**Background**

We build egg crate loading cells. In each cell a person now moves eggs from the infeed tray to the crate by hand. We need a six-axis robot arm with a vacuum gripper, delivered on its stand, to fit into our cells as a finished unit. We supply the cell frame, guard and control cabinet.

**Goals**

- Lift 18 bare eggs at once, in three rows of six at 48 mm pitch. Eggs are up to 44 mm wide, weigh about 60 g and differ by up to 8 mm in height.
- Don't drop the others when eggs are missing, and don't crack shells.
- Carry 5 kg at the tool flange, gripper and eggs included.
- Reach at least 950 mm from the shoulder axis to the wrist centre.
- Swing at least 300° about the base, at 180°/s.
- Hold position when power fails, and keep the axis positions through a year of single-shift work.
- Let an operator change a worn suction cup by hand.

**Constraints**

- 100 units a year.
- Mounting: four M12 screws from our frame, on 226 x 250 mm.
- Footprint of the stand and all that is fixed on it: at most 550 x 500 mm. Mass with stand: at most 60 kg.
- Tool flange: ISO 9409-1-50-4-M6.
- Motors for 220 V drives in our cabinet, 2,200 W in all. The arm must unplug from the cabinet without being opened.
- Compressed air: 4 to 6 bar.
- Motor wiring must not hang outside, where crates could catch it.
- The arm works inside a guard, among dust and broken egg, and is wiped down. Surfaces that touch eggs must be food-grade.
- The maker is a machine builder with milling, turning, sheet metal, welding, painting and assembly. It buys castings, forgings, extrusions, mouldings, rubber parts, gears, plating and drives from outside.

## Design

**What the eggs and the reach ask of the joints**

Eighteen eggs weigh 18 x 0.06 = 1.1 kg. I allow 2 kg for the gripper, so 3.1 of the 5 kg is spoken for. The hard case is the arm stretched out level with the full 5 kg.

I choose 520 mm from shoulder to elbow and 565 mm from elbow to wrist centre, 1,085 mm in all, and another 125 mm to the flange. The payload alone then loads the shoulder with 5 x 9.81 x 1.21 = 59 N m. With the links I estimate 160 N m at J2 and 66 N m at J3. A load centred 100 mm beyond the flange adds 5 N m to each.

Planetary gearboxes are the first candidate. Three arc minutes of play at 1.21 m is 1.1 mm at the flange from one joint alone, and neighbouring eggs have only 4 mm between them. Most of them also leave no way through the middle for wiring. I take strain wave units with their own crossed roller bearings, hollow on J1 to J5.

J2 gets a size 32 unit of the high-torque series, rated 178 N m; the standard one on J1 is rated 137 and would fail here. J3 gets a high-torque size 25, rated 87 N m. J4 and J5 share a size 17 at 24 N m, against about 12 N m from 5 kg at 225 mm plus the wrist itself. J6, a size 14, is rated 7.8 N m, enough for 5 kg lying 150 mm off its axis (7.4 N m).

J1 lifts nothing but must accelerate about 15 kg m² when stretched out. At its rated 137 N m that is 9 rad/s², so it reaches 180°/s in about 0.35 s, leaving out the motor's own inertia. Its bearing sees roughly 160 N m of tilt at rest and more in motion, which I must confirm with the unit's supplier.

The motors are 750 W on J1 and J2, 400 W on J3, 100 W on J4 and J5 and 50 W on J6. Each gives more than its reducer's rating: on J2, 2.39 N m x 120 x 44/30 = 421 N m before losses. So the drives must limit torque. At 180°/s J1's motor turns at 30 x 100 x 44/30 = 4,400 rpm, under its 6,000. All six have spring brakes; J2's holds 3.2 x 176 = 563 N m at the joint.

**An arm that stands beside its own axis**

A fork round the shoulder would be symmetrical, but the forearm could not fold past it. I put the upper arm's tube 124 mm to one side and bring the forearm back to the centre plane. J3 then has ±155°. The price is twist in the tube: about 14 kg beyond the elbow, x 9.81 x 0.124 = 17 N m.

J3's motor could sit at the elbow. It weighs 1.6 kg, and 370 mm nearer the shoulder it saves 1.6 x 9.81 x 0.37 = 5.8 N m of J2's 18 N m margin. It also keeps a 118 mm long motor out of the elbow. So it sits beside J2's motor in the arm's root, and an 890 mm toothed belt runs up the tube. Short belts serve J1, J2, J4 and J5; J6's motor is in line. Motor plates slide ±3 mm in their slots to tighten the belts.

**Seven castings and eight covers**

The links need reducer seats or hubs, ledges for motors, bosses and closed skins. Welded from tube and rings, the upper arm alone would be a dozen pieces, to be machined afterwards anyway. At 100 a year I sand cast seven pieces in A356, heat-treated to T6, with nominal walls of 4 to 6 mm, then machine the seats. Each hollow part is cast on one core and has an opening big enough to assemble through.

Strength doesn't set the tubes' walls. In the plain upper tube, 104 mm outside and 94 inside, J2's peak of 353 N m gives 353,000 x 52 / 1,910,000 = 10 MPa. At the forearm's foot, 64 outside and 56 inside, J3's peak of 157 N m gives 157,000 x 32 / 341,000 = 15 MPa. Sand-cast A356-T6 yields at about 165. Hub webs, openings and fatigue are still to be calculated. The walls follow from casting, and the diameter from the belt and wiring inside.

Eight PC-ABS covers close the openings, except for the base's bottom and rear, which get sheet metal. They are moulded, because their screw grooves and the small feet that set the gasket's squeeze come free with the moulding. The foam gaskets are 1.5 mm thick and squeezed to 1 mm. O-rings lie under the flanges of the hollow reducers. Motor plates, brackets and most flat gripper parts are laser cut.

**Wiring inside, air outside**

Three looms run through the hollow shafts in fixed acetal tubes, which keep the wires off the spinning inputs. On J3 about 150 mm of loom takes 155° of twist, some 1,030° a metre, so I specify thin robot cores, loose in a braid. Their supplier must still confirm their life at that twist. Plug pairs at the shoulder and elbow let a link come off without cutting a wire. A latched connector at the rear takes the arm's power and signal cables. Three AA lithium cells under their own lid keep the turn counts.

The vacuum line passes inside J1 and J2, then leaves the arm, since the wrist's bores are only 15 mm. A single 16 mm hose would kink at the wrist. Four tied 6 x 4 hoses give 4 x 12.6 = 50 mm² of bore, against 44 in the 10 x 7.5 line that feeds them. They are clamped at the elbow and slide through a ring and a hook at the wrist, with the vacuum switch's thin lead alongside.

**Eighteen cups on one vacuum**

A valve for each cup would hold every egg separately, but means 18 valves on a moving tool. I use one milled manifold and a 1.3 mm restrictor in each cup's stem. Two ejectors feed it, limited to -30 kPa. Inside the lip a cup has 929 mm², so a sealed egg is drawn with 929 x 0.030 = 28 N. With the other 17 cups open I estimate 6 kPa, or 5.6 N on an egg that weighs 0.6 N. The bellows take up height differences, and a rubber seat covers the steel stem.

**When an axis overruns**

J1 to J5 have a steel block on the reducer's flange and one or two pins in the link on its output, with a rubber buffer between. J1's pin stands at 63.5 mm radius, so peak torque loads it with 333 / 0.0635 = 5.2 kN. On J1 to J3 the pin stands partly free in a slot, so that a full-speed overrun bends the pin, which is then renewed. On J2 part of that energy goes into the turret's cast shoulder and dents it, so both castings need inspection after such a crash. Whether the shoulder could crack is not yet worked out; if so, it needs a steel insert.

**Building and reaching it**

Reducers get their pulleys, and motors their plates, on the bench. The stand and bed come first, then base, turret, upper arm, elbow, forearm and wrist. The looms go in from the forearm on, and the inner air line before the covers are closed; the gripper and the outer hoses follow. A 1/4 inch key in paired notches sets each joint's zero. J1's output screws need an angle head through the turret's side opening, and J4's a long extension down the forearm. I accept both to keep the castings closed.

**Against the brief**

- 18 eggs at 48 mm pitch: met. Height difference of 8 mm: to be tested; the bellows have about 11 mm.
- Missing eggs and uncracked shells: to be tested, on thin shells too.
- 5 kg at the flange: not shown yet. At rest J2 takes 165 of 178 N m with the load 100 mm out, a margin of 7% on estimated link masses, and J6 7.4 of 7.8 N m with it 150 mm off the axis. The links must be weighed and the working cycle's torques calculated; if they exceed J2's rating, it needs a larger reducer. J1's bearing is still to be confirmed.
- Reach: met, 1,085 mm against 950. Swing: met, 340° against 300°. Speed: met, the 180°/s asked for, at 4,400 of the motor's 6,000 rpm.
- Holding on power failure: met by the brakes as long as the belts are whole; on J1 to J5 the brake acts through the belt, so a broken one would let J2 or J3 drop, perhaps on someone changing a cup. No arm may ship until J2 and J3 can each be pinned, link to link, for a cup change. Still to be worked out are the pose for it, places for the pins clear of belts, wiring and stops, and enough metal round them for 165 N m at J2 and 71 at J3. Position memory: met by calculation, 7.2 Ah / 0.6 mA = 12,000 hours, against about 6,800 off-hours a year.
- Cups changed by hand: missed until J2 and J3 can be pinned; the cups themselves stretch over a barb.
- 100 a year: the processes suit two arms a week, but the shop's hours for them have yet to be added up.
- M12 pattern: met, 226 x 250 mm. Tool flange: met; its front 6 mm are turned down to 63 mm, since the 80 mm rim behind, which carries J6's zero notch, is 17 mm wider than ISO 9409-1 has it. Footprint: met, 464 x 422 mm against 550 x 500.
- Mass: 54 kg by estimate, to be weighed.
- Power: met, 2,150 of 2,200 W at 220 V. Unplugging: met; the vacuum valve on the stand has a lead of its own, which unplugs at the valve's M8 socket, where screw terminals would have to be opened.
- Air at 4 to 6 bar: to be tested at 4 bar with all cups open.
- Motor wiring inside: met.
- Dust and wiping: to be tested. Food-grade contact: silicone cups, certificate to be obtained.

Weak spots remain. With J5 at its end and J6 near a full turn, the hose pack wraps the tool and bends to about 14 mm radius. This stays open: the controller must bar that pair of positions, or the pack be rerouted. The inner air line also bends and twists more than is usual with J1 and J2 both at their ends; its route must be eased, or the hose maker approve it, before release. J6 has no hard stop, so the controller must limit it to ±360°. The stops need a trial on the first arm. The model doesn't yet have the means to pin J2 and J3.

design.py (build123d, millimetres) builds the pieces and their assembly, and ends with product, the parts list, where each made piece names the folder of its shop programs. Its other words: bodies: what moves as one, the first standing still; joins: how the copies of a body hold; joints: a tree, each at 0 in the pose drawn; couples: gears, screws, belts and cables; order: each copy with the way it comes from, and how far; show: about six seconds of the product at work; stands: false if it is held, hung or bolted down; mounted: what a wall, door or bench holds; yearly: how many are made in a year; spec: the ratings, loads, sizes and flows of such a product; drives: what moves each axis; tools: tool points with their payload; harnesses: wires and cables with their ends, holds and runs, cut to length; tolerances: datums, sizes and fits that matter, by piece. Part 1 of 5:

FILE: design.py
"""Six-axis egg-loading arm with a vacuum tool, on the top of its stand."""
import math
from collections import namedtuple
from functools import cache

from build123d import *


# ---------------------------------------------------------------- axes
# Each link is drawn with z along it, y along the axis that it swings about, and x forward.
SHOULDER_HEIGHT = 340  # foot to J2
UPPER_ARM = 520  # J2 to J3
SIDE = 124  # the upper arm's tube stands this far beside J1
FOREARM = 565  # J3 to the wrist centre
WRIST = 125  # wrist centre to the flange
POSE = {"J1": 63.5, "J2": 12, "J3": 124, "J4": -4, "J5": 44, "J6": 20}
RANGE = {"J1": (-170, 170), "J2": (-120, 95), "J3": (-155, 155), "J4": (-170, 170), "J5": (-120, 120), "J6": (-360, 360)}

# ---------------------------------------------------------------- threads, fits, sheet
PITCH = {3: 0.5, 4: 0.7, 5: 0.8, 6: 1, 8: 1.25, 10: 1.5, 12: 1.75, 16: 1.5}
CLEAR = {3: 3.4, 4: 4.5, 5: 5.5, 6: 6.6, 8: 9, 10: 11, 12: 13.5}
CAP_HEAD = {3: (5.5, 2.5), 4: (7, 3), 5: (8.5, 4), 6: (10, 5), 10: (16, 8), 12: (18, 10)}  # diameter, key
HEXAGON, LOCK_NUT = {4: 7, 5: 8}, {4: (3.2, 5), 5: (4.7, 6.2)}  # across flats; height of the thread and of the nut
COUNTERSINK = {3.4: 6.9, 4.5: 9.2, 5.5: 11.4}
WASHER = (10, 5.3, 1)  # ISO 7089, M5
EARTH_WASHER, EARTH_RING, EARTH_BOSS = (8.2, 4.1, 1.2), 1, 11  # a toothed contact washer presses each ring terminal on a bare, machined face
PLAY = 0.04  # off each pilot's diameter
RING_PLAY = 0.2  # in the rings that hide the flanges of J1 and J6
PRESS = 0.03  # off the hole of each pressed pin
LEAD_IN = 0.5
GASKET, GASKET_GAP = 1.5, 1  # foam, free and squeezed
THIN, MEDIUM, THICK, HEAVY = 1.9, 3.04, 4.76, 6.35  # sheet gauges
ALONG_Y = Rot(-90, 0, 0)  # lays a turned shape along y

# A pattern of holes that go in from a plane; "tap" and "through tap" are threads of size d.
Holes = namedtuple("Holes", "plane spots d depth kind", defaults=["plain"])


def polar(radius, angle):
    return radius * math.cos(math.radians(angle)), radius * math.sin(math.radians(angle))


def bolt_circle(diameter, count, start=0):
    return [polar(diameter / 2, start + k * 360 / count) for k in range(count)]


def corners(x, y, centre=(0, 0)):
    return [(centre[0] + i * x / 2, centre[1] + j * y / 2) for i, j in ((-1, -1), (1, -1), (1, 1), (-1, 1))]


def both_sides(spots):
    return [*spots, *[(x, -y) for x, y in reversed(spots) if y]]


def side_plane(y, z=0, out=1):
    """A face square to a link's y, with its own x along the link."""
    return Plane((0, y, z), (0, 0, 1), (0, out, 0))


def slanted_plane(centre, angle, distance):
    """The seat of a corner cap: it looks angle degrees from y toward z."""
    normal = Vector(0, *polar(1, angle))
    return Plane(Vector(centre) + normal * distance, (0, *polar(1, angle - 90)), normal)


def facing_back(plane, z):
    return Plane(plane.offset(z).origin, plane.x_dir, -plane.z_dir)


# ---------------------------------------------------------------- bought drives
# Strain wave units: the flange seats on z = 0, the output looks toward +z, the input ends at z = tail.
Unit = namedtuple("Unit", "flange thick circle count screw body depth face tail bore shaft output out_circle out_count out_screw hub hub_circle hub_screw")
SIZE_32 = Unit(147, 11, 132, 12, 5, 115, 32.5, 25, -39.5, 36, 44, 97, 72, 12, 5, 54, 45, 4)
SIZE_25 = Unit(115, 9, 102, 12, 4, 90, 27.5, 21, -33.5, 29, 35, 76, 57, 12, 4, 42, 35.5, 3)
SIZE_17 = Unit(84, 7, 74, 12, 3, 64, 28.5, 20, -35.5, 19, 24, 54, 40, 12, 3, 32, 25.5, 3)
SIZE_14 = Unit(73, 7, 65, 8, 3, 56, 20, 19, -16, 8, 16, 32, 23, 6, 4, 16, 0, 0)  # keyed input and a motor flange
PILOT = 2  # how far a link's pilot reaches over an output
SPOT_FACE, BREAK_OUT = 1.5, 1
TUBE_COLLAR = (3, 2)  # a cable tube's collar: this much wider than its head, and this deep in the link
TUBE_BORE, TUBE_BELL = {SIZE_32: 24, SIZE_25: 24, SIZE_17: 15}, 4
TUBE_PRESS = {SIZE_32: 0.18, SIZE_25: 0.15, SIZE_17: 0.12}
CLOCK_PIN = {SIZE_32: (5, 12), SIZE_25: (4, 10), SIZE_17: (3, 8), SIZE_14: (3, 8)}  # half of it is pressed into the link, half slides into the output
CLOCK_PLAY, FLANGE_PLAY = 0.1, 0.15  # round a dowel in its slip hole, and in a reducer's flange
ORING_CORD, ORING_SEAT = 1.5, 1.2
# The web of the link on each output: thickness, centre hole, spot face for the screw heads.
Web = namedtuple("Web", "thick hole spot")
WEB = {SIZE_32: Web(9, 56, 88), SIZE_25: Web(7, 44, 69), SIZE_17: Web(6, 30, 47)}
# Servo motors with brake and encoder: the face lies on z = 0, the shaft looks toward +z.
Motor = namedtuple("Motor", "square length flange cap pilot circle count screw shaft reach key")
MOTOR_750 = Motor(80, 122, 8, 24, 70, 90, 4, 5, 19, 35, 6)
MOTOR_400 = Motor(60, 118, 8, 24, 50, 70, 4, 5, 14, 30, 5)
MOTOR_100 = Motor(40, 90, 5, 22, 30, 46, 2, 4, 8, 20, 3)
MOTOR_50 = Motor(40, 76, 5, 22, 30, 46, 2, 4, 8, 20, 3)
PLUG_PITCH, REAR_PLUG_PITCH = 13, 22  # power and encoder sockets, side by side; the wrist loom passes between J6's
# Round-tooth belts, with the groove (ISO 13050, type H) and the flanged motor pulley that go with them.
Belt = namedtuple("Belt", "pitch width back land groove depth tip face flange hub motor_gap")
HTD_5M = Belt(5, 9, 1.17, 0.57, 3.12, 2.16, 0.48, 12, 1.5, 8, 21)
HTD_3M = Belt(3, 6, 0.84, 0.38, 1.82, 1.28, 0.3, 9, 1, 6, 15)
PULLEY_RECESS, PULLEY_FLANGE = 3, (63, 0.91)  # the long J3 belt runs between flanges on both pulleys
Stage = namedtuple("Stage", "unit motor belt small large teeth neck plate")
STAGE = {"J1": Stage(SIZE_32, MOTOR_750, HTD_5M, 30, 44, 66, 0, HEAVY),
         "J3": Stage(SIZE_25, MOTOR_400, HTD_5M, 24, 36, 178, 21, HEAVY),
         "J4": Stage(SIZE_17, MOTOR_100, HTD_3M, 30, 40, 60, 0, THICK),
         "J5": Stage(SIZE_17, MOTOR_100, HTD_3M, 30, 40, 106, 0, THICK)}
STAGE["J2"] = STAGE["J1"]
PLATE_SLOTS = {MOTOR_750: corners(20, 96), MOTOR_400: corners(20, 76), MOTOR_100: [(0, -27), (0, 27)]}
PLATE_SCREW, SLOT_TRAVEL = 5, 6
# End stops: a pin squeezes a square buffer, then bears on the steel land under it. On J1 to J3 two dowels hold the block, and the pin, of tough steel, stands partly free in a slot, where a full-speed overrun bends it.
Buffer = namedtuple("Buffer", "name side land fin")
LARGE_BUFFER, SMALL_BUFFER, BUFFER_HEIGHT = Buffer("Large", 11, 9.4, (7, 3)), Buffer("Small", 6.4, 5.4, (3.4, 3)), 4
Stop = namedtuple("Stop", "pin length reach radius wing buffer dowel")
STOP = {SIZE_32: Stop(10, 60, 8, 63.5, 5.5, LARGE_BUFFER, (6, 24)), SIZE_25: Stop(8, 45, 7, 51, 4.5, LARGE_BUFFER, (5, 20)), SIZE_17: Stop(6, 18, 8, 37, 4, SMALL_BUFFER, None)}
STOP_ANGLE = {"J1": 195, "J2": 345, "J3": 195, "J4": 195, "J5": 195}
STOP_ARC, STOP_SCREWS, STOP_DOWELS, STOP_MARGIN = 106, (-45, -15, 15, 45), (-30, 30), 0.3
STOP_SLOT, SLOT_WIDTH = {"J1": (9.5, 12), "J2": (6, 2), "J3": (7, 4)}, 10.5  # depth, and room to each side; behind J2's pins the turret's shoulder ends the swing
SLOT_WALL = 4  # cast round and under a slot
PIN_ROOM = 0.6  # under a pin in its blind hole
# A 1/4 inch key drops into the notches on both sides of a seam when the joint stands at zero.
ZERO_NOTCH = (6.35, 2.5, 14)  # width, depth, run-out
ZERO_AT = {"J1": (75, 45), "J2": (72, 95), "J3": (58, -45), "J4": (48, 0), "J5": (42, 90), "J6": (38, -22.5)}  # radius of the floor, angle on the seat


def pitch_radius(belt, teeth):
    return teeth * belt.pitch / (2 * math.pi)


def centres(stage):
    """The distance between the pulleys at which the belt is taut."""
    straight = stage.belt.pitch * (stage.teeth - (stage.small + stage.large) / 2)
    return (straight + math.sqrt(straight ** 2 - 8 * pitch_radius(stage.belt, stage.large - stage.small) ** 2)) / 4


def belt_level(stage):
    return stage.unit.tail + PULLEY_RECESS - stage.neck - stage.belt.face / 2


# Each unit's seat in the link that holds it, with x toward the motor.
SEAT = {"J1": Plane.XY.offset(194),
        "J2": Plane((0, 83.5, 0), (0, 0, 1), (0, -1, 0)),
        "J3": Plane((0, 55, UPPER_ARM), (0, 0, -1), (0, -1, 0)),
        "J4": Plane((0, 0, 95), (0, -1, 0), (0, 0, 1)),
        "J5": Plane((0, 58, 0), (0, 0, -1), (0, -1, 0)),
        "J6": Plane.XY.offset(92)}
# The same planes in the link on the output, with the joint at zero.
HUB = {"J1": Plane(SEAT["J1"].origin - (0, 0, SHOULDER_HEIGHT), (-1, 0, 0), (0, 0, 1)), "J2": SEAT["J2"],
       "J3": Plane(SEAT["J3"].origin - (0, 0, UPPER_ARM), (0, 0, -1), (0, -1, 0)), "J4": SEAT["J4"], "J5": SEAT["J5"]}
UNIT = {joint: STAGE[joint].unit if joint in STAGE else SIZE_14 for joint in SEAT}
SEAT_LENGTH = {"J1": 18, "J2": 16, "J3": 14, "J4": 29, "J5": 13, "J6": 14}


def motor_face(joint):
    """J5's motor lies on the reducer's side of its belt, the others beyond it."""
    stage, seat = STAGE[joint], SEAT[joint]
    way = -1 if joint == "J5" else 1
    return Plane(seat.from_local_coords((centres(stage), 0, belt_level(stage) - way * stage.belt.motor_gap)), seat.x_dir, seat.z_dir * way)


LEDGE, LEDGE_PAD = 12, 3  # the cast ledges under a motor plate, and their machined pads


def ledge_holes(joint):
    stage, face = STAGE[joint], motor_face(joint)
    return Holes(face if joint == "J5" else facing_back(face, stage.plate), PLATE_SLOTS[stage.motor], PLATE_SCREW, LEDGE, "through tap")


def seat_holes(joint):
    unit = UNIT[joint]
    return Holes(SEAT[joint], bolt_circle(unit.circle, unit.count), unit.screw, 2 * unit.screw + 2, "tap")


def web_holes(joint):
    unit = UNIT[joint]
    return Holes(facing_back(HUB[joint], unit.face), bolt_circle(unit.out_circle, unit.out_count), CLEAR[unit.out_screw], WEB[unit].thick)


def clock_spot(unit, side=1):
    return polar(unit.out_circle / 2, side * 180 / unit.out_count)


def clock_hole(joint):
    unit = UNIT[joint]
    d, length = CLOCK_PIN[unit]
    return Holes(facing_back(HUB[joint], unit.face), [clock_spot(unit, -1)], d - PRESS, length / 2 + PIN_ROOM, "ream")


def stop_angles(joint):
    """One pin serves both ends of J1 and J4; J2, J3 and J5 have a pin for each end, met just past the range."""
    stop, (low, high) = STOP[UNIT[joint]], RANGE[joint]
    clear = math.degrees(math.asin((stop.buffer.side + stop.pin) / (2 * stop.radius))) + STOP_MARGIN
    return [-STOP_ANGLE[joint] - a for a in ([180] if joint in ("J1", "J4") else [-high - clear, -low + clear])]


def stop_holes(joint):
    stop = STOP[UNIT[joint]]
    press, room = (0, 0) if joint in STOP_SLOT else (PRESS, PIN_ROOM)
    return Holes(facing_back(HUB[joint], UNIT[joint].face), [polar(stop.radius, a) for a in stop_angles(joint)], stop.pin - press, stop.length - stop.reach + room, "ream")


def stop_places(joint):
    """The mouths of the pins' holes, with x outward."""
    return [stop_holes(joint).plane.location * Rot(0, 0, a) * Pos(STOP[UNIT[joint]].radius, 0) for a in stop_angles(joint)]


def block_dowels(joint):
    """They are pressed into the seat, and clock the reducer's flange as well."""
    unit = UNIT[joint]
    (d, length), wing = STOP[unit].dowel, STOP[unit].wing
    return Holes(SEAT[joint], [polar(unit.circle / 2, STOP_ANGLE[joint] + a) for a in STOP_DOWELS], d - PRESS, length - wing - unit.thick + PIN_ROOM, "ream")


def zero_mark(joint, side, rim):
    """Where a notch lies in a link's rim, with x outward; side is SEAT or HUB."""
    (radius, angle), plane = ZERO_AT[joint], side[joint]
    centre = plane.from_local_coords(polar(radius + ZERO_NOTCH[0] / 2, angle))
    return Plane(centre.project_to_plane(rim), centre - plane.origin, rim.z_dir)


# ---------------------------------------------------------------- stand and base
STAND_X, STAND_Y, STAND_HEIGHT = (-108, 356), (-205, 165), 44
STAND_HOLES = [166, 244, 322]  # along its front flange
BED, BED_X, BED_CORNER = (288, 250, 25.4), 38, 1.5
BED_SCREWS = corners(226, 140, (BED_X, 0))
BEARER = (38.1, 280, STAND_HEIGHT - MEDIUM)  # a solid bar under each pair of bed screws
ANCHOR_SPAN, BEARER_SEAT = 250, 24  # four M12 on 226 x 250 come up through the cell's frame
FOOT, FOOT_X, FOOT_CORNER = (286, 236, 12), 46, 40
FOOT_BOLTS = corners(200, 200, (FOOT_X, 0))
FOOT_DOWELS = [(FOOT_X, -102), (FOOT_X, 102)]
BASE_RADIUS, BASE_HEIGHT, BASE_REAR, BASE_WALL = 83, 185, 174, 6
BASE_SLOPE = (126, 150)  # the roof falls from this x to this height at the rear
BASE_LEDGE, FOOT_BLEND = (6, 3), 4  # width and depth of the step round the roof
DRAFT = 1.2
BOTTOM_OPENING, BOTTOM_RECESS = (66, 152), 5  # half width and rear end
BOTTOM_POCKET = (BOTTOM_OPENING[0] + 14.5, BOTTOM_OPENING[1] + 14.5, 20)
BOTTOM_SCREWS = Holes(facing_back(Plane.XY, BOTTOM_RECESS), both_sides([polar(72, 150), (40, 72), (135, 72)]), 4, 8, "tap")
REAR_FACE = Plane((BASE_REAR, 0, 80), (0, 1, 0), (1, 0, 0))
REAR_COVER, REAR_WINDOW = (130, 126), (102, 104)
REAR_SCREWS = Holes(REAR_FACE, [(y, z) for y in (-58, 58) for z in (-52, 0, 52)], 4, 8, "tap")
SOCKET_AT, SOCKET_CUTOUT, SOCKET_SCREWS = (0, -7), (35, 65), (32, 83)  # heavy-duty connector, size 10B
RATING_PLATE, RATING_AT = (66, 53, 0.76), (66, 86)
J1_SEAM, J1_RING = 207, 155
BASE_EARTH = Holes(REAR_FACE.offset(-8), [(-8, -45), (8, -45)], 4, 10, "through tap")  # on a lug in the rear window
EARTH_LUG = (-14, 14), (-50.5, -39)
BATTERY_FACE = Plane((72, 79, 78), (0, 0, -1), (0, 1, 0))  # a recess in the far wall
BATTERY_LID, BATTERY_CORNER, BATTERY_WALL = (72, 116, 29), 8, 7.5
BATTERY_RECESS = (BATTERY_LID[0] + 2, BATTERY_LID[1] + 2, BATTERY_CORNER + 1)
BATTERY_SCREWS = Holes(BATTERY_FACE, corners(40, 107), 3, BATTERY_WALL, "through tap")
BOARD, BOARD_SPACER, BOARD_HOLES, BOARD_PLUG = (62, 92, 1.6), 4, corners(54, 84), (0, -37)
CELLS, HOLDER_PEGS = [(x, 28) for x in (-19, 0, 19)], [(6, -2.75), (-6, -49.23)]  # the plus pin of each AA cell holder, Keystone 2460, and its pegs from there
BOARD_THREADS, BOARD_PORT = BATTERY_SCREWS._replace(spots=BOARD_HOLES), Holes(BATTERY_FACE, [BOARD_PLUG], 22, BATTERY_WALL)

# ---------------------------------------------------------------- turret
COLUMN = (77, 72)  # radius at the seam and at J2
TURRET_BARREL, TURRET_END, TURRET_WALL, TURRET_BLEND = 74, -80, 5.5, 4.5
TURRET_CAP = (69, 9)  # radius, height
TURRET_OPENING, TURRET_RECESS = 112, 157  # under the cap, and round the J2 hub
TURRET_SCREWS = Holes(side_plane(TURRET_END, out=-1), bolt_circle(125, 6, 30), 3, 7, "tap")
TURRET_FLAT = (56.5, 450)  # the column is flattened under the arm's root: y, and radius in plan
SHOULDER = (-81.5, 16, 3, 9)  # the ledge that this leaves: z, slope, and the radii of its root and its edge
TURRET_EARTH = Holes(TURRET_SCREWS.plane, [(-49.5, 0)], 4, 10, "through tap")

# ---------------------------------------------------------------- upper arm
ROOT_LENGTH, ROOT_Y, ROOT_RADIUS, ARM_WALL = 142, (60, 194), (78, 75), 5
RIM = (11, 8)  # width and depth of the lip that the cover is screwed to
TUBE_RADIUS, TUBE_SEAM, KNUCKLE, KNUCKLE_FACE = 52, 440, 60, 66
SEAM_STEP = 0.7
ROOT_BEVEL = (-42, 32, 79.5)  # the root's rear edge clears the turret's shoulder: x, angle, and the radius that stays round J2
SHOULDER_COVER = (88, 40)  # depth, edge radius
SHOULDER_SCREWS = Holes(side_plane(ROOT_Y[1]), both_sides([(-69.5, 0), (-10, 69), (40, 69.5), (90, 69.5), (140, 69.5), (188, 52)]), 4, 9, "tap")
ELBOW_CAP_SEAT = slanted_plane((0, SIDE, UPPER_ARM), 49, 14)
ELBOW_OPENING = (-8, 54, 44)  # centre and half axes
ELBOW_CAP_SCREWS = Holes(ELBOW_CAP_SEAT, both_sides([(-54, 31), (-16, 49.5), (28, 44)]), 3, 7, "tap")
SERVICE_PORTS = Holes(side_plane(ROOT_Y[0], out=-1), [(114, -42), (114, -14)], 16, ARM_WALL, "through tap")  # M16 x 1.5 for the vacuum and the switch's lead
LOOM_RAIL, RAIL_NOTCH = (230, 8, HEAVY), (7, 2.5)  # length, height, thickness; the notch for a tie
RAIL_WALL = Plane((0, SIDE, 340), (0, 0, 1), (*polar(1, 140), 0)).offset(TUBE_RADIUS)  # across the tube from the J3 belt
RAIL_TIES, RAIL_SCREWS = (-105, 0, 105), Holes(RAIL_WALL, [(-80, 0), (80, 0)], CLEAR[3], ARM_WALL + 0.5)
ARM_EARTH = Holes(ledge_holes("J3").plane.offset(-1), [(10, 56.5)], 4, LEDGE - 1, "through tap")
COVER_WALL, WELL_WALL, COVER_SEAT, MOULD_DRAFT = 2.8, 2, 3.5, 1
CAP_LIP = 1  # the rim of a domed cap ends this thick
COVER_GROOVE, GROOVE_RUN = {3: (7.4, 0.9), 4: (10, 1.4)}, 25  # width and corner radius of the groove for a screw
COVER_FOOT, SHIM_RING = {3: 5.4, 4: 7}, 8  # they stand in the gasket's holes and set its squeeze

# ---------------------------------------------------------------- elbow and forearm
# The elbow's drum lies along the forearm, off centre toward the J4 motor, and tapers to a round back; a branch leads to J3.
DRUM_RADIUS, DRUM_TAPER, DRUM_Y, DRUM_Z, DRUM_BACK = 66, 6, -7, (-64, 72), 38
BRANCH_RADIUS, BRANCH_END, ELBOW_WALL = (59.5, 64.5), 64.5, 5
ELBOW_SCREWS = Holes(slanted_plane((0, 0, 0), 210, 36), both_sides([(-38, 40), (32, 41)]), 3, 7, "tap")
ELBOW_EARTH = Holes(HUB["J3"].offset(SIZE_25.face + 10.5), [(20, 41)], 4, 10.5, "through tap")
COLLAR_RADIUS, COLLAR, COLLAR_BORE = 50, (73.5, 125, 131), 88  # z: rim, edge, foot of the tube
FOREARM_RADIUS, FOREARM_END, FOREARM_WALL = (32, 37), 400, 4
FOREARM_SPIGOT, FOREARM_CIRCLE, FOREARM_MOUTH = 68, 57, 47
FOREARM_SCREWS = Holes(Plane.XY.offset(FOREARM_END), [polar(FOREARM_CIRCLE / 2, side + a) for side in (0, 180) for a in (-21, 0, 21)], 5, 10, "tap")  # in line with the wrist cap's opening
FOREARM_PIN = Holes(FOREARM_SCREWS.plane, [(0, FOREARM_CIRCLE / 2)], CLOCK_PIN[SIZE_25][0] - PRESS, CLOCK_PIN[SIZE_25][1] / 2 + PIN_ROOM, "ream")

# ---------------------------------------------------------------- wrist
WRIST_BALL, WRIST_FLARE, WRIST_WALL = 42, 2.5, 4  # the barrels widen by this angle
SUPPORT_LENGTH = centres(STAGE["J5"])
SUPPORT_RADIUS, SUPPORT_Y, SUPPORT_NECK = 46, (47, 66, 92), 39.5  # y: seam, back of the cheek, rim
SUPPORT_RIM = (9, 7)
WRIST_COVER = (30, 13)
WRIST_SCREWS = Holes(side_plane(SUPPORT_Y[2], -SUPPORT_LENGTH), both_sides([polar(41.5, 150), (9, 41.5), (SUPPORT_LENGTH / 2, 41.5), (SUPPORT_LENGTH - 9, 41.5), (SUPPORT_LENGTH + polar(41.5, 30)[0], polar(41.5, 30)[1])]), 3, 7, "tap")
CHEEK_BRACKET = Holes(side_plane(78, -SUPPORT_LENGTH / 2), [(-6, -5), (6, -5)], 3, 6, "tap")
CHEEK_GROOVE = (-62, 68, 88, 5, 1.2)  # z, both ends in y, width, depth
# The openings under both caps lie over all the screws of the neck and of J5
CAP_OPENING, NECK_WINDOW, HAND_OPENING = 60, (4.5, 50, 67), (-4, 35.5, 29)  # diameter; centre, length and width; centre and half axes
SUPPORT_CAP_SCREWS = Holes(slanted_plane((0, 0, -SUPPORT_LENGTH), 135, 9), both_sides([(-35, 0), (36, 16)]), 3, 8, "through tap")
HAND_CAP_SCREWS = Holes(Plane(Rot(0, 180, 0) * slanted_plane((0, 0, 0), 140, 8.5).location), both_sides([(-44, 0), (33, 20)]), 3, 8, "through tap")
SUPPORT_EARTH, HAND_EARTH = SUPPORT_CAP_SCREWS._replace(spots=[(35, 0)], d=4), HAND_CAP_SCREWS._replace(spots=[(2, -29.5)], d=4)
HAND_RADIUS, HAND_END = (36, 47), 87
FLANGE_RING, RING_END, RING_SEAT = 95, 113, 105
FLANGE, FLANGE_THICK = 80, 11
FLANGE_FRONT, FLANGE_STEP = 63, WRIST - 6  # the front has the standard's outside; the rim behind the step keeps the zero notch
ISO_CIRCLE, ISO_SCREW, ISO_PILOT, ISO_DOWEL = 50, 6, 31.5, 6  # ISO 9409-1-50-4-M6
ISO_RECESS, ISO_PIN_REACH = 9, 4

# ---------------------------------------------------------------- hose guides
HOSE, HOSES = 6, 4  # the suction line is a tied pack of 6 x 4 hoses, as thick as one of 16, which would kink at the wrist
SWITCH_LEAD, AIR_LINE = 2.9, 10
HOSE_GRIP = 14.7  # the keeper squeezes the pack and its lead to this
ELBOW_PAD = Holes(Plane(Rot(0, -122, 0) * Rot(-7, 0, 0) * Pos(0, -7) * Rot(0, 0, -10)).offset(66), [(-17, 0), (17, 0)], 4, 9, "through tap")
ELBOW_PAD_SIZE, PAD_FACING = 44, 70
PAD_THREADS = ELBOW_PAD._replace(depth=12)  # through the bosses and the drum's slanted wall
KEEPER_DISC, KEEPER_POST, KEEPER_RIM, KEEPER_TOWER = 52, 10, 6, (28, 14, 20)  # tower: diameter at its foot and its top, height
KEEPER_PLATE = (48, 28)
SLEEVE, SLEEVE_COLLAR, SLEEVE_SLIT = 22, (24, 6), 2.381
KNOB_THREAD, KNOB_REACH = 5, 10
SUPPORT_PAD = Holes(Plane(Pos(-52, 12, -129) * Rot(0, -145, 0) * Rot(0, 0, -84)), [(0, 0)], 5, 10, "tap")
GUIDE_RING, GUIDE_EYE, GUIDE_THICK, GUIDE_ROUND = 46, 32, 7.94, 3
GUIDE_POST, GUIDE_REACH = (10, 16), 25  # the ring's lug is clamped on a post, this far from its middle
GUIDE_LUG, GUIDE_SLIT = (15, 17), 2.381  # how far the lug stands beyond the post, and its width
HOOK_ANGLE, HOOK_EAR = 46, (55, 67, 8)  # an ear on the J5 drum: both faces in y, corner radius
HOOK_SEAT = Plane((0, 58, 0), (-polar(1, HOOK_ANGLE)[0], 0, polar(1, HOOK_ANGLE)[1]), (0, -1, 0))  # with x along the hook
HOOK_ROOT, HOOK_STEM, HOOK_WIDTH, HOOK_ROUND = 45.5, 9, 9.53, 2
HOOK_MOUTH, HOOK_FLOOR, HOOK_THROAT = (86, 119), -16, 10  # both sides in x; z; radius
HOOK_FINGER, HOOK_LAP = (12, 14), 3  # the dark cap: its thickness and its height over the floor; it laps over the floor
HOOK_THREAD = Holes(HOOK_SEAT, [(54, 0)], 4, HOOK_EAR[1] - HOOK_SEAT.origin.Y, "through tap")

# ---------------------------------------------------------------- tool, with z up from the flange's face
EGG, EGG_PITCH, EGG_ROWS = (44, 56), 48, (6, 3)
CUPS = [(EGG_PITCH * (i - (EGG_ROWS[0] - 1) / 2), EGG_PITCH * (j - (EGG_ROWS[1] - 1) / 2)) for j in range(EGG_ROWS[1]) for i in range(EGG_ROWS[0])]
DISC, DISC_THICK, DISC_SPIGOT = 82, 6, 4
PILLAR, STANDOFF, STANDOFFS = 9.5, 76, corners(54, 30)
FRAME_LENGTH, FRAME_WIDTH, FRAME_THICK = 126, 72, 6.35
FRAME_WINDOWS = [(0, 38, 54), (-42.5, 15, 54), (42.5, 15, 54)]  # x, length, width
END_X, END_THICK, END_HEIGHT = 57, 7.94, 45  # the end brackets
END_WAIST, END_SOLE, END_WINDOW = (23, 17), 76, (20, 25, 22)  # half width and height of the waist; the window's middle, height and width
END_SCREWS = corners(2 * END_X, 32)
TIE_PLATE = (FRAME_LENGTH, END_SOLE, THIN)
TOOL_FOOT, FOOT_ARCH = (100, 9, 9.53), (20, 4)  # span at the toes, height, thickness; width and height of the arch
VACUUM_PLATE, LID_THICK = (264, 120, 8), THICK
CHANNEL, CHANNEL_DEPTH = 15, 4
PLATE_POCKETS, PLATE_POCKET = [(-117, -101), (-51, -25), (-15, 15), (25, 51), (63, 91), (101, 117)], (21, 6.5, 5)  # they save weight between the channels: ends in x; width, depth, corner
PLATE_GROOVES, PLATE_GROOVE = [-40, 40], (6.35, 1.5)
LID_SCREWS = both_sides([(x, 24) for x in (-122, -96, -20, 20, 96, 122)])
INLET_X, INLET_PIPE, INLET_BOSS = -77, 12.7, (26, 7, 16)  # boss: diameter, height, spigot
INLET_PATH = [(40, 8), (14, 0)]  # straight, then bend
INLET_BEND, INLET_WALL = 26, 1.2
SWITCH_AT, SWITCH_POST, SWITCH_PORT = (END_X, 0), KEEPER_POST, (70, 0)
STEM_THREAD, STEM_SHANK, RESTRICTOR = (5, 0.8), (7, 2.2), 1.3  # M5, set in food-grade thread sealant
CUP_NECK, CUP_LIP, CUP_HEIGHT = 12, 36, 29
CUP_BORE, CUP_SQUEEZE, CUP_SEAT = 6.4, 0.3, 5.4  # the neck is stretched on the stem and pressed against the lid


# ================================================================ shared sketches and features
def outline(points):
    """A closed sketch through (x, y) or, with a rounded corner, (x, y, radius)."""
    turn = sum(a[0] * b[1] - a[1] * b[0] for a, b in zip(points, [*points[1:], points[0]]))
    with BuildSketch() as sketch:
        Polygon(*[p[:2] for p in (points if turn > 0 else points[::-1])], align=None)
        for x, y, radius in (p for p in points if len(p) == 3):
            fillet(sketch.vertices().sort_by_distance((x, y))[0], radius)
    return sketch.sketch


def turned(points):
    """A body of revolution about z, from its section (radius, z)."""
    with BuildPart() as body:
        revolve(Plane.XZ * outline(points), Axis.Z)
    return body.part


def lathed(section):
    """A turned piece from its (outside, inside), each listed from low z to high z."""
    outside, inside = section
    return turned([*outside, *reversed(inside or [(0, outside[0][1]), (0, outside[-1][1])])])


def rod(diameter, start, end):
    return turned([(0, start), (diameter / 2, start), (diameter / 2, end), (0, end)])


def block(x, y, z):
    return Solid.make_box(x[1] - x[0], y[1] - y[0], z[1] - z[0], Plane((x[0], y[0], z[0])))


def oblong(points, length):
    """A turned section drawn out along x: two half rounds, length apart."""
    half = outline(points)
    with BuildPart() as body:
        for side in (Plane.YZ, Plane((0, 0, 0), (0, -1, 0), (-1, 0, 0))):
            extrude(side * half, length, dir=(1, 0, 0))
        revolve(Plane.YZ * half, Axis.Z, 180)
        revolve(Plane((length, 0, 0), (0, -1, 0), (-1, 0, 0)) * half, Axis((length, 0, 0), (0, 0, 1)), 180)
    return body.part


def round_ended(radius, length, flare=0):
    """A barrel from z = -length with a half ball above z = 0."""
    with BuildPart() as body:
        with BuildSketch(Plane.YZ):
            with BuildLine():
                r, z = polar(radius, flare)
                Polyline((0, radius), (0, -length), (r + (z + length) * math.tan(math.radians(flare)), -length), (r, z))
                CenterArc((0, 0), radius, flare, 90 - flare)
            make_face()
        revolve(axis=Axis.Z)
    return body.part


def meeting(body, *shapes):
    """The edges of a body along which the skins of these shapes meet."""
    skins = [shape.shell() for shape in shapes]
    return [e for e in body.edges() if all(s.distance_to(e @ 0.5) < 0.01 for s in skins)]


def blended(first, second, radius):
    """Two bodies joined, with a fillet along the line where they meet."""
    with BuildPart() as body:
        add([first, second])
        fillet(meeting(body, first, second), radius)
    return body.part


def beyond(plane, start=0, reach=100):
    return plane * block((-reach, reach), (-reach, reach), (start, start + reach))


def drill_depth(holes):
    return holes.depth + (2 * PITCH[holes.d] if holes.kind == "tap" else 0)


def drill(*patterns):
    """Sinks hole patterns into the part that is being built; a blind thread has its tap drill below it."""
    down = (Align.CENTER, Align.CENTER, Align.MAX)
    for holes in patterns:
        with Locations(*places(holes)):
            Cylinder(holes.d / 2, holes.depth, align=down, mode=Mode.SUBTRACT)
            if holes.kind == "tap":
                Cylinder((holes.d - PITCH[holes.d]) / 2, drill_depth(holes), align=down, mode=Mode.SUBTRACT)


def countersink(holes):
    r = COUNTERSINK[holes.d] / 2
    cut(*[at * turned([(0, -r), (r, 0), (0, 0)]) for at in places(holes)])


def places(holes, lift=0):
    return [holes.plane.location * Pos(x, y, lift) for x, y in holes.spots]


def cut(*bodies):
    for body in bodies:
        add(body, mode=Mode.SUBTRACT)


def reducer_seat(joint):
    """Bore, O-ring recess and bolt circle for a unit's housing."""
    r, mouth, end = UNIT[joint].body / 2, -ORING_SEAT * (joint in STAGE), -SEAT_LENGTH[joint] - BREAK_OUT
    cut(SEAT[joint] * turned([(0, end), (r, end), (r, mouth - LEAD_IN), (r + LEAD_IN, mouth), (r + 2, mouth), (r + 2, 1), (0, 1)]))
    drill(seat_holes(joint))
    if joint in STOP_SLOT:
        drill(block_dowels(joint))


def output_hub(joint):
    """Pilot, centre hole, spot face, bolt circle and pin holes of the link on a unit's output."""
    unit, web, hub = UNIT[joint], WEB[UNIT[joint]], HUB[joint]
    r = unit.output / 2
    add(hub * turned([(r, unit.face - PILOT + LEAD_IN), (r + LEAD_IN, unit.face - PILOT), (r + 4, unit.face - PILOT), (r + 4, unit.face + 1), (r, unit.face + 1)]))
    cut(hub * rod(web.hole, unit.face - 1, unit.face + web.thick + 1), hub * rod(web.spot, unit.face + web.thick, unit.face + web.thick + 3))
    cut(hub * rod(web.hole + TUBE_COLLAR[0] + 0.4, unit.face - 1, unit.face + TUBE_COLLAR[1]))
    drill(web_holes(joint), clock_hole(joint), stop_holes(joint))
    if joint in STOP_SLOT:
        cut(stop_slots(joint))


def stop_slots(joint, wall=0):
    """The slots in which the pins bend or, with a wall, the metal that backs them."""
    depth, room = STOP_SLOT[joint]
    with BuildPart() as slots:
        with BuildSketch(*map(Plane, stop_places(joint))):
            SlotCenterToCenter(2 * room, SLOT_WIDTH + 2 * wall, rotation=90)
        extrude(amount=-depth - wall)
    return slots.part


def zero_notches(*marks):
    width, depth, run_out = ZERO_NOTCH
    with BuildSketch(*marks) as notches:
        with Locations((run_out / 2, 0)):
            SlotCenterToCenter(run_out, width)
    extrude(notches.sketch, -depth, mode=Mode.SUBTRACT)


def rib(width, depth):
    """A boss under z = 0 that runs out into the wall along x."""
    with BuildPart() as boss:
        with BuildSketch():
            with Locations((8, 0)):
                SlotCenterToCenter(16, width)
        extrude(amount=-depth)
    return boss.part


def stop_bosses(joint):
    return [at * rib(2 * STOP[UNIT[joint]].pin + 2, stop_holes(joint).depth + 4) for at in stop_places(joint)]


def earth_boss(holes):
    return places(holes)[0] * rod(EARTH_BOSS, -holes.depth, 0)


def ledges(joint, wall_at):
    """The two ledges that carry a motor plate, out to the walls."""
    holes = ledge_holes(joint)
    x, y = max(holes.spots)
    half = [block((-x - 8, x + 8), (y - 5.5, wall_at), (-LEDGE, -LEDGE_PAD)), block((-x - 8, x + 8), (y - 5.5, y + 6), (-LEDGE_PAD - 1, 0))]
    return [holes.plane * (Rot(0, 0, turn) * shape) for turn in (0, 180) for shape in half]


# ================================================================ base
def base_plan(radius, rear, corner):
    with BuildSketch() as plan:
        add(outline([(0, -radius), (rear, -radius, corner), (rear, radius, corner), (0, radius)]))
        Circle(radius)
    return plan.sketch


def base_body(inset, drop, rear, edge):
    """The drafted box with its round front and falling roof."""
    top, (x, z) = BASE_HEIGHT - drop, BASE_SLOPE
    fall = (BASE_HEIGHT - z) / (BASE_REAR - x)
    with BuildPart() as body:
        extrude(base_plan(BASE_RADIUS - inset, rear, 18), top, taper=DRAFT)
        extrude(Plane.XZ * outline([(x - drop / 3, top), (x + 100, top - 100 * fall), (x + 100, top)]), 100, both=True, mode=Mode.SUBTRACT)
        fillet(body.edges().filter_by(Axis.Y).sort_by(Axis.Z)[-1], 30)
        fillet(body.faces().sort_by(Axis.Z)[-1].edges().sort_by(Axis.X)[0], edge)
    return body.part


@cache
def base_skin():
    with BuildPart() as foot:
        with BuildSketch():
            with Locations((FOOT_X, 0)):
                RectangleRounded(FOOT[0], FOOT[1], FOOT_CORNER)
        extrude(amount=FOOT[2], taper=3)
        fillet(foot.edges().group_by(Axis.Z)[-1], 3)
        add(base_body(0, BASE_LEDGE[1], BASE_REAR + 5, 4))
        fillet(foot.faces().filter_by(Axis.Z).sort_by(Axis.Z)[1].inner_wires()[0].edges(), FOOT_BLEND)
        add([base_body(BASE_LEDGE[0], 0, BASE_REAR - 1, 2.5), turned([(0, BASE_HEIGHT - 6), (J1_RING / 2, BASE_HEIGHT - 6), (J1_RING / 2 - 1, BASE_HEIGHT), (0, BASE_HEIGHT)])])
    return foot.part


@cache
def base_room():
    seat = SEAT["J1"].origin.Z
    with BuildPart() as room:
        add(base_body(BASE_WALL, BASE_WALL, BASE_REAR - 10, 8))
        cut(block((-100, 200), (-100, 100), (-1, 16)), turned([(0, seat - SEAT_LENGTH["J1"]), (76, seat - SEAT_LENGTH["J1"]), (90, seat), (0, seat)]), *ledges("J1", BASE_RADIUS))
        extrude(base_plan(*BOTTOM_OPENING, 12), 17)
        with BuildSketch(REAR_FACE):
            RectangleRounded(*REAR_WINDOW, 10)
        extrude(amount=-20)
        with BuildSketch(BATTERY_FACE):
            RectangleRounded(BATTERY_RECESS[0] + 10, BATTERY_RECESS[1] + 10, BATTERY_RECESS[2] + 5)
        extrude(amount=-BATTERY_WALL, mode=Mode.SUBTRACT)
        cut(BASE_EARTH.plane * block(EARTH_LUG[0], (-70, EARTH_LUG[1][1]), (-BASE_EARTH.depth, SPOT_FACE)))
    return room.part


RATING_FACE = Plane((RATING_AT[0], -BASE_RADIUS + RATING_AT[1] * math.tan(math.radians(DRAFT)), RATING_AT[1]), (1, 0, 0), (0, *polar(1, 180 - DRAFT)))
RATING_SCREWS = Holes(RATING_FACE, corners(RATING_PLATE[0] - 9, RATING_PLATE[1] - 9), 3, BASE_WALL + 0.5, "through tap")
FOOT_SEAT = FOOT[2] - 1.5
FOOT_HOLES = Holes(Plane.XY.offset(FOOT_SEAT), FOOT_BOLTS, CLEAR[12], FOOT_SEAT)
FOOT_SPOTS = Holes(Plane.XY.offset(FOOT[2]), FOOT_BOLTS, 22, FOOT[2] - FOOT_SEAT)
DOWEL_HOLES = Holes(Plane.XY.offset(FOOT[2]), FOOT_DOWELS, 8, FOOT[2], "through ream")
# The ring's set screws are unevenly spaced and end in dimples, which clock it
RING_SCREWS = [Holes(Plane((*polar(J1_RING / 2, a), 5), (0, 0, 1), (*polar(1, a), 0)), [(0, 0)], 3, 5, "through tap") for a in (90, 200, 340)]
RING_DIMPLES = [Holes(Plane(Pos(0, 0, BASE_HEIGHT) * holes.plane.offset((SIZE_32.flange - J1_RING) / 2).location), holes.spots, 3.1, 2, "blind") for holes in RING_SCREWS]


def make_base():
    with BuildPart() as base:
        add([base_skin(), rod(SIZE_32.flange, BASE_HEIGHT, SEAT["J1"].origin.Z)])
        cut(base_room(), REAR_FACE * block((-90, 90), (-REAR_COVER[1] / 2 - 3, 110), (0, 20)))
        extrude(base_plan(*BOTTOM_POCKET), BOTTOM_RECESS, mode=Mode.SUBTRACT)
        cut(BASE_EARTH.plane * block(*EARTH_LUG, (0, SPOT_FACE)))
        with BuildSketch(BATTERY_FACE):
            RectangleRounded(*BATTERY_RECESS)
        extrude(amount=5, mode=Mode.SUBTRACT)
        reducer_seat("J1")
        drill(BASE_EARTH, BATTERY_SCREWS, BOARD_THREADS, BOARD_PORT)
        drill(FOOT_SPOTS, FOOT_HOLES, DOWEL_HOLES, BOTTOM_SCREWS, REAR_SCREWS, RATING_SCREWS, ledge_holes("J1"), *RING_DIMPLES)
    return base.part


RING_BORE, RING_HEIGHT = SIZE_32.flange + RING_PLAY, J1_SEAM - BASE_HEIGHT - 1
J1_RING_SECTION = ([(J1_RING / 2, 0), (J1_RING / 2, RING_HEIGHT)], [(RING_BORE / 2 + LEAD_IN, 0), (RING_BORE / 2, LEAD_IN), (RING_BORE / 2, RING_HEIGHT)])
J1_RING_MARK = zero_mark("J1", SEAT, Plane.XY.offset(RING_HEIGHT))


def make_j1_ring():
    with BuildPart() as ring:
        add(lathed(J1_RING_SECTION))
        drill(*RING_SCREWS)
        zero_notches(J1_RING_MARK)
    return ring.part


# ================================================================ turret
TURRET_FOOT = J1_SEAM - SHOULDER_HEIGHT
TURRET_FACE = SEAT["J2"].origin.Y - SIZE_32.face
TURRET_FLOOR = HUB["J1"].origin.Z + SIZE_32.face


def turret_column():
    """Round at its foot, and flattened over a rounded shoulder on the arm's side."""
    (y, sweep_radius), (z, slope, root, edge) = TURRET_FLAT, SHOULDER
    cone = Rot(0, 0, -90) * turned([(0, TURRET_FOOT), (COLUMN[0], TURRET_FOOT), (COLUMN[1], 0), (0, 0)])
    out, down = polar(40, -slope)
    relief = Pos(0, y - sweep_radius) * turned([(sweep_radius, 10), (sweep_radius, z, root), (sweep_radius + out, z + down), (sweep_radius + out, 10)])
    with BuildPart() as column:
        add(cone)
        cut(relief)
        fillet(meeting(column, cone, relief), edge)
    return column.part


@cache
def turret_skin():
    with BuildPart() as skin:
        add(blended(turret_column(), ALONG_Y * Rot(0, 0, -90) * rod(2 * TURRET_BARREL, -100, 100), 4))
        cut(side_plane(TURRET_FACE) * rod(TURRET_RECESS, 0, 60), beyond(TURRET_SCREWS.plane))
        fillet(skin.faces().sort_by(Axis.Y)[0].edges(), TURRET_BLEND)
    return skin.part


@cache
def turret_room():
    web, wall = WEB[SIZE_32].thick + SPOT_FACE, TURRET_WALL
    with BuildPart() as room:
        add(turned([(0, TURRET_FLOOR + web), (COLUMN[0] - wall - 1, TURRET_FLOOR + web, 4), (COLUMN[1] - wall, 0), (0, 0)]))
        add(ALONG_Y * turned([(0, TURRET_END), (TURRET_OPENING / 2, TURRET_END), (TURRET_OPENING / 2, TURRET_END + 10), (TURRET_BARREL - wall, TURRET_END + 12, 3), (TURRET_BARREL - wall, TURRET_FACE), (0, TURRET_FACE)]))
        extrude(Plane.YZ * outline([(TURRET_FACE - web, 90), (TURRET_FACE - web, SHOULDER[0] - wall + 2, 8), (90, SHOULDER[0] - 20), (90, 90)]), 90, both=True, mode=Mode.SUBTRACT)
        cut(*stop_bosses("J1"), stop_slots("J1", SLOT_WALL), *stop_bosses("J2"), places(TURRET_EARTH)[0] * (Rot(0, 0, 180) * rib(EARTH_BOSS, TURRET_EARTH.depth)))
    return room.part


TURRET_SKIRT, TURRET_TRACK = SIZE_32.flange, (140, 7.5)  # above the flange's screws the skirt narrows to the track of the end stop
TURRET_MARKS = zero_mark("J1", HUB, facing_back(Plane.XY, TURRET_FOOT)), zero_mark("J2", HUB, side_plane(TURRET_FACE))


def make_turret():
    with BuildPart() as turret:
        add(turret_skin())
        cut(turret_room(), rod(TURRET_SKIRT, TURRET_FOOT - 1, TURRET_FLOOR - TURRET_TRACK[1]), rod(TURRET_TRACK[0], TURRET_FOOT, TURRET_FLOOR))
        output_hub("J1")
        output_hub("J2")
        drill(TURRET_SCREWS, TURRET_EARTH)
        zero_notches(*TURRET_MARKS)
    return turret.part


def cover_feet(screws):
    r, bore = COVER_FOOT[screws.d] / 2, CLEAR[screws.d] / 2
    with Locations(*screws.spots):
        add(turned([(bore, -GASKET_GAP), (r - 0.05, -GASKET_GAP), (r, 0), (bore, 0)]))


def screw_well(width, floor, radius, length):
    """The drafted well round a cover's screw; one with a length runs out along x."""
    section = [(0, floor), (width / 2, floor, radius), (width / 2 + polar(120, MOULD_DRAFT)[1], floor + 120), (0, floor + 120)]
    return oblong(section, length) if length else turned(section)


def screwed_shell(outside, inside, screws, outward, sunk=False):
    """A moulded cover on z = 0 whose screws are sunk, or lie in grooves that open to the outside."""
    groove, corner = COVER_GROOVE[screws.d]
    spots = [Pos(x, y) * Rot(0, 0, outward(x, y)) for x, y in screws.spots]
    walls = [at * screw_well(groove + 2 * WELL_WALL, -20, corner, GROOVE_RUN) for at in spots]
    with BuildPart() as room:
        add(inside)
        split(bisect_by=Plane.XY.offset(-1))
        cut(*walls)
        fillet([edge for wall in walls for edge in meeting(room, inside, wall) if edge.center().Z > -0.9], corner)
    with BuildPart() as cover:
        add(outside)
        cut(room.part, *[at * screw_well(groove, COVER_SEAT, corner, 0 if sunk else GROOVE_RUN) for at in spots])
        drill(Holes(Plane.XY.offset(COVER_SEAT), screws.spots, CLEAR[screws.d], COVER_SEAT))
        cover_feet(screws)
    return cover.part

def radially(x, y):
    return math.degrees(math.atan2(y, x))


def make_turret_cap():
    """A shallow dome with sunk screws."""
    (radius, height), wall = TURRET_CAP, COVER_WALL
    outside = turned([(0, height), (radius * 0.55, height, 150), (radius - 0.2, height - 3, 3), (radius, 0), (0, 0)])
    inside = turned([(0, height - wall), (radius * 0.55, height - wall, 150), (radius - wall - 0.2, height - 3 - wall, 1.5), (radius - wall, -2), (0, -2)])
    return screwed_shell(outside, inside, TURRET_SCREWS, radially, sunk=True)


# ================================================================ upper arm
def root_radius(y):
    return ROOT_RADIUS[0] + (ROOT_RADIUS[1] - ROOT_RADIUS[0]) * (y - ROOT_Y[0]) / (ROOT_Y[1] - ROOT_Y[0])


def knuckle(radius, length=110):
    return Pos(0, SIDE, UPPER_ARM) * ALONG_Y * Rot(0, 0, 180) * round_ended(radius, length)


def root_bevel(wall=0):
    x, angle, spared = ROOT_BEVEL
    with BuildPart() as bevel:
        add(Pos(x, ROOT_Y[0]) * Rot(0, 0, -angle) * block((-60, 20), (-40, wall), (0, ROOT_LENGTH + ROOT_RADIUS[0])))
        cut(side_plane(0) * rod(2 * (spared - wall), 0, SIDE))
    return bevel.part


@cache
def upper_arm_skin():
    root = side_plane(0) * oblong([(0, 30), (root_radius(30), 30), (root_radius(220), 220), (0, 220)], ROOT_LENGTH)
    tube = Pos(0, SIDE, 0) * Rot(0, 0, -90) * turned([(0, ROOT_LENGTH + 10), (TUBE_RADIUS, ROOT_LENGTH + 10), (TUBE_RADIUS, TUBE_SEAM), (TUBE_RADIUS + SEAM_STEP, TUBE_SEAM + SEAM_STEP), (TUBE_RADIUS + 3, UPPER_ARM - 5), (0, UPPER_ARM - 5)])
    with BuildPart() as skin:
        add(blended(blended(root, tube, 17), knuckle(KNUCKLE), 18))
        cut(block((-100, 100), (0, ROOT_Y[0]), (-100, 300)), block((-100, 100), (ROOT_Y[1], 230), (-100, 300)), beyond(side_plane(KNUCKLE_FACE, UPPER_ARM, -1)), beyond(ELBOW_CAP_SEAT), root_bevel())
    return skin.part


def oval(centre, *half_axes):
    with BuildSketch() as opening:
        with Locations((centre, 0)):
            Ellipse(*half_axes)
    return opening.sketch


@cache
def upper_arm_room():
    floor, lip, mouth = ROOT_Y[0] + ARM_WALL, ROOT_Y[1] - RIM[1], ROOT_RADIUS[1] - RIM[0]
    with BuildPart() as room:
        add(side_plane(0) * oblong([(0, floor), (root_radius(floor) - ARM_WALL, floor, 4), (root_radius(lip) - ARM_WALL, lip - 6), (mouth, lip), (mouth, ROOT_Y[1]), (0, ROOT_Y[1])], ROOT_LENGTH))
        add(Pos(0, SIDE, 0) * rod(2 * (TUBE_RADIUS - ARM_WALL), ROOT_LENGTH + 10, UPPER_ARM - 5))
        add(knuckle(KNUCKLE - ARM_WALL, SIDE - SEAT["J3"].origin.Y - SEAT_LENGTH["J3"]))
        cut(SEAT["J2"] * rod(SIZE_32.flange + 12, -SEAT_LENGTH["J2"], 30), beyond(ELBOW_CAP_SEAT, -ELBOW_CAP_SCREWS.depth - 0.5), *ledges("J2", 80), *ledges("J3", 80), earth_boss(ARM_EARTH), root_bevel(ARM_WALL))
        extrude(ELBOW_CAP_SEAT * oval(*ELBOW_OPENING), -10)
        add(SEAT["J3"] * rod(SIZE_25.body + 3, -SIZE_25.depth - 2, -SEAT_LENGTH["J3"]))
    return room.part


ROOT_POCKET = SIZE_32.flange + 1.5
ARM_MARKS = zero_mark("J2", SEAT, SERVICE_PORTS.plane), zero_mark("J3", SEAT, side_plane(KNUCKLE_FACE, out=-1))


def make_upper_arm():
    with BuildPart() as arm:
        add([upper_arm_skin(), SEAT["J3"] * rod(SIZE_25.flange, SEAT["J3"].origin.Y - KNUCKLE_FACE, 0)])
        cut(upper_arm_room(), SEAT["J2"] * rod(ROOT_POCKET, 0, 30))
        reducer_seat("J2")
        reducer_seat("J3")
        drill(SHOULDER_SCREWS, ELBOW_CAP_SCREWS, SERVICE_PORTS, RAIL_SCREWS, ledge_holes("J2"), ledge_holes("J3"), ARM_EARTH)
        zero_notches(*ARM_MARKS)
    return arm.part


RAIL_THREADS = Holes(Plane((0, 0, HEAVY / 2), (1, 0, 0), (0, -1, 0)), RAIL_SCREWS.spots, 3, LOOM_RAIL[1], "through tap")


def loom_rail_blank():
    """It stands on its edge in the tube; the upper loom is tied to it on the bench and goes in with it."""
    length, height, _ = LOOM_RAIL
    with BuildSketch() as blank:
        RectangleRounded(length, height, 2, align=(Align.CENTER, Align.MIN))
        with Locations(*[(x, 0) for x in RAIL_TIES]):
            RectangleRounded(RAIL_NOTCH[0], 2 * RAIL_NOTCH[1], 1, mode=Mode.SUBTRACT)
    return blank.sketch


def make_loom_rail():
    return flat_piece(loom_rail_blank(), LOOM_RAIL[2], RAIL_THREADS)


def oblong_cover(radius, length, depth, edge, screws):
    top, wall = radius - depth / 30, COVER_WALL
    outside = oblong([(0, 0), (radius, 0), (top, depth, edge), (0, depth)], length)
    inside = oblong([(0, -2), (radius - wall, -2), (top - wall, depth - wall, edge - wall), (0, depth - wall)], length)
    return screwed_shell(outside, inside, screws, lambda x, y: math.degrees(math.atan2(y, x - min(max(x, 0), length))))


def make_shoulder_cover():
    return oblong_cover(ROOT_RADIUS[1] + 0.5, ROOT_LENGTH, *SHOULDER_COVER, SHOULDER_SCREWS)


def corner_cap(body, radius, screws):
    """The piece of a rounded corner that stands above its slanted seat; body(radius) gives the corner."""
    seat = screws.plane.offset(GASKET_GAP).location.inverse()
    with BuildPart() as dome:
        add(seat * body(radius + 0.5))
        split(bisect_by=Plane.XY.offset(CAP_LIP))
        extrude(dome.faces().filter_by(Plane.XY)[0], CAP_LIP, dir=DOWN)
    return screwed_shell(dome.part, seat * body(radius - COVER_WALL), screws, radially)


def make_elbow_cap():
    return corner_cap(knuckle, KNUCKLE, ELBOW_CAP_SCREWS)


# ================================================================ elbow and forearm
def keeper_pad():
    """It leans forward into the drum, so that it draws from the sand."""
    with BuildPart() as pad:
        with BuildSketch(ELBOW_PAD.plane):
            Circle(ELBOW_PAD_SIZE / 2)
        with BuildSketch(ELBOW_PAD.plane.offset(-20)):
            with Locations((9, 0)):
                Circle(ELBOW_PAD_SIZE / 2 + 7)
        loft()
    return pad.part


def elbow_drum(radius, edge=3):
    inset = DRUM_RADIUS - radius
    back, front = DRUM_Z[0] + inset, DRUM_Z[1] - 1.2 * inset
    return Pos(0, DRUM_Y) * Rot(0, 0, -90) * turned([(0, back), (radius - DRUM_TAPER, back + 2, DRUM_BACK - inset), (radius, front, edge), (0, front)])


def elbow_branch(inset=0):
    return ALONG_Y * Rot(0, 0, 90) * turned([(0, DRUM_Y), (BRANCH_RADIUS[0] - inset, DRUM_Y), (BRANCH_RADIUS[1] - inset, BRANCH_END), (0, BRANCH_END)])


@cache
def elbow_skin():
    with BuildPart() as skin:
        add(blended(elbow_drum(DRUM_RADIUS), elbow_branch(), 4))
        add(keeper_pad())
        cut(beyond(ELBOW_SCREWS.plane))
    return skin.part


J4_BOSS, LID_BOSS = 12, (10, 12)
J4_BOSS_HOLES = Holes(Plane(motor_face("J4").origin + (0, 0, DRUM_Z[1] - motor_face("J4").origin.Z), SEAT["J4"].x_dir), PLATE_SLOTS[MOTOR_100], CLEAR[PLATE_SCREW], DRUM_Z[1] - ledge_holes("J4").plane.origin.Z - LEDGE)


@cache
def elbow_room():
    web = HUB["J3"].origin.Y - SIZE_25.face - WEB[SIZE_25].thick - SPOT_FACE
    with BuildPart() as room:
        add([elbow_drum(DRUM_RADIUS - ELBOW_WALL), elbow_branch(ELBOW_WALL)])
        cut(beyond(side_plane(web)), *stop_bosses("J3"), stop_slots("J3", SLOT_WALL), *[at * rod(J4_BOSS, -30, 0) for at in places(ledge_holes("J4"))], earth_boss(ELBOW_EARTH))
        cut(ELBOW_PAD.plane * rod(PAD_FACING, -ELBOW_WALL, 0), *[at * rod(LID_BOSS[0], -ELBOW_PAD.depth, 0) for at in places(ELBOW_PAD)])
        cut(*[at * Rot(0, 0, math.copysign(90, y)) * Pos(0, 0, 1) * rib(*LID_BOSS) for at, (_, y) in zip(places(ELBOW_SCREWS), ELBOW_SCREWS.spots)], beyond(ELBOW_SCREWS.plane))
    return room.part


ELBOW_POCKET = SIZE_25.flange + 3
ELBOW_MARKS = zero_mark("J3", HUB, side_plane(BRANCH_END)), zero_mark("J4", SEAT, Plane.XY.offset(DRUM_Z[1]))


def make_elbow_housing():
    with BuildPart() as elbow:
        add([elbow_skin(), rod(SIZE_17.flange, DRUM_Z[1], SEAT["J4"].origin.Z)])
        cut(elbow_room(), HUB["J3"] * rod(ELBOW_POCKET, -20, SIZE_25.face), ELBOW_PAD.plane * rod(PAD_FACING, 0, 10))
        output_hub("J3")
        reducer_seat("J4")
        drill(ELBOW_SCREWS, J4_BOSS_HOLES, ledge_holes("J4"), PAD_THREADS, ELBOW_EARTH)
        zero_notches(*ELBOW_MARKS)
    return elbow.part


def make_elbow_lid():
    return corner_cap(elbow_drum, DRUM_RADIUS, ELBOW_SCREWS)


COLLAR_FLOOR = HUB["J4"].origin.Z + SIZE_17.face
FOREARM_OUTSIDE = [(COLLAR_RADIUS, COLLAR[0]), (COLLAR_RADIUS, COLLAR[1], 3), (FOREARM_RADIUS[0], COLLAR[2], 6), (FOREARM_RADIUS[1], FOREARM_END - PILOT - 0.3)]
FOREARM_MARK = zero_mark("J4", HUB, facing_back(Plane.XY, COLLAR[0]))


@cache
def forearm_skin():
    return turned([(0, COLLAR[0]), *FOREARM_OUTSIDE, (0, FOREARM_OUTSIDE[-1][1])])


@cache
def forearm_room():
    floor, (small, large) = COLLAR_FLOOR + WEB[SIZE_17].thick + SPOT_FACE, FOREARM_RADIUS
    return turned([(0, floor), (small - FOREARM_WALL, floor, 3), (large - FOREARM_WALL, FOREARM_END - 26), (FOREARM_MOUTH / 2, FOREARM_END - 13), (FOREARM_MOUTH / 2, FOREARM_END), (0, FOREARM_END)])


def make_forearm():
    with BuildPart() as forearm:
        add([forearm_skin(), rod(FOREARM_SPIGOT - PLAY, FOREARM_END - 5, FOREARM_END)])
        cut(forearm_room(), rod(COLLAR_BORE, COLLAR[0] - 1, COLLAR_FLOOR))
        output_hub("J4")
        drill(FOREARM_SCREWS, FOREARM_PIN)
        zero_notches(FOREARM_MARK)
    return forearm.part


# ================================================================ wrist
SUPPORT_START = FOREARM_END - FOREARM
SUPPORT_WEB = Web(7, 44, 70)
SUPPORT_HOLES = Holes(facing_back(Plane.XY, SUPPORT_START), FOREARM_SCREWS.spots, CLEAR[FOREARM_SCREWS.d], SUPPORT_WEB.thick)
SUPPORT_PIN = SUPPORT_HOLES._replace(spots=[(0, -FOREARM_CIRCLE / 2)], d=CLOCK_PIN[SIZE_25][0] + CLOCK_PLAY)
SUPPORT_MARK = zero_mark("J5", SEAT, side_plane(SUPPORT_Y[0], out=-1))


def wrist_corner(radius, length=70, z=-SUPPORT_LENGTH):
    return Pos(0, 0, z) * Rot(90, 0, 0) * round_ended(radius, length, WRIST_FLARE)


def support_opening():
    with BuildSketch() as opening:
        Circle(CAP_OPENING / 2)
        with Locations((NECK_WINDOW[0], 0)):
            RectangleRounded(*NECK_WINDOW[1:], 6.5)
        split(bisect_by=Plane.YZ.offset(NECK_WINDOW[0] + NECK_WINDOW[1] / 2), keep=Keep.BOTTOM)
    return opening.sketch
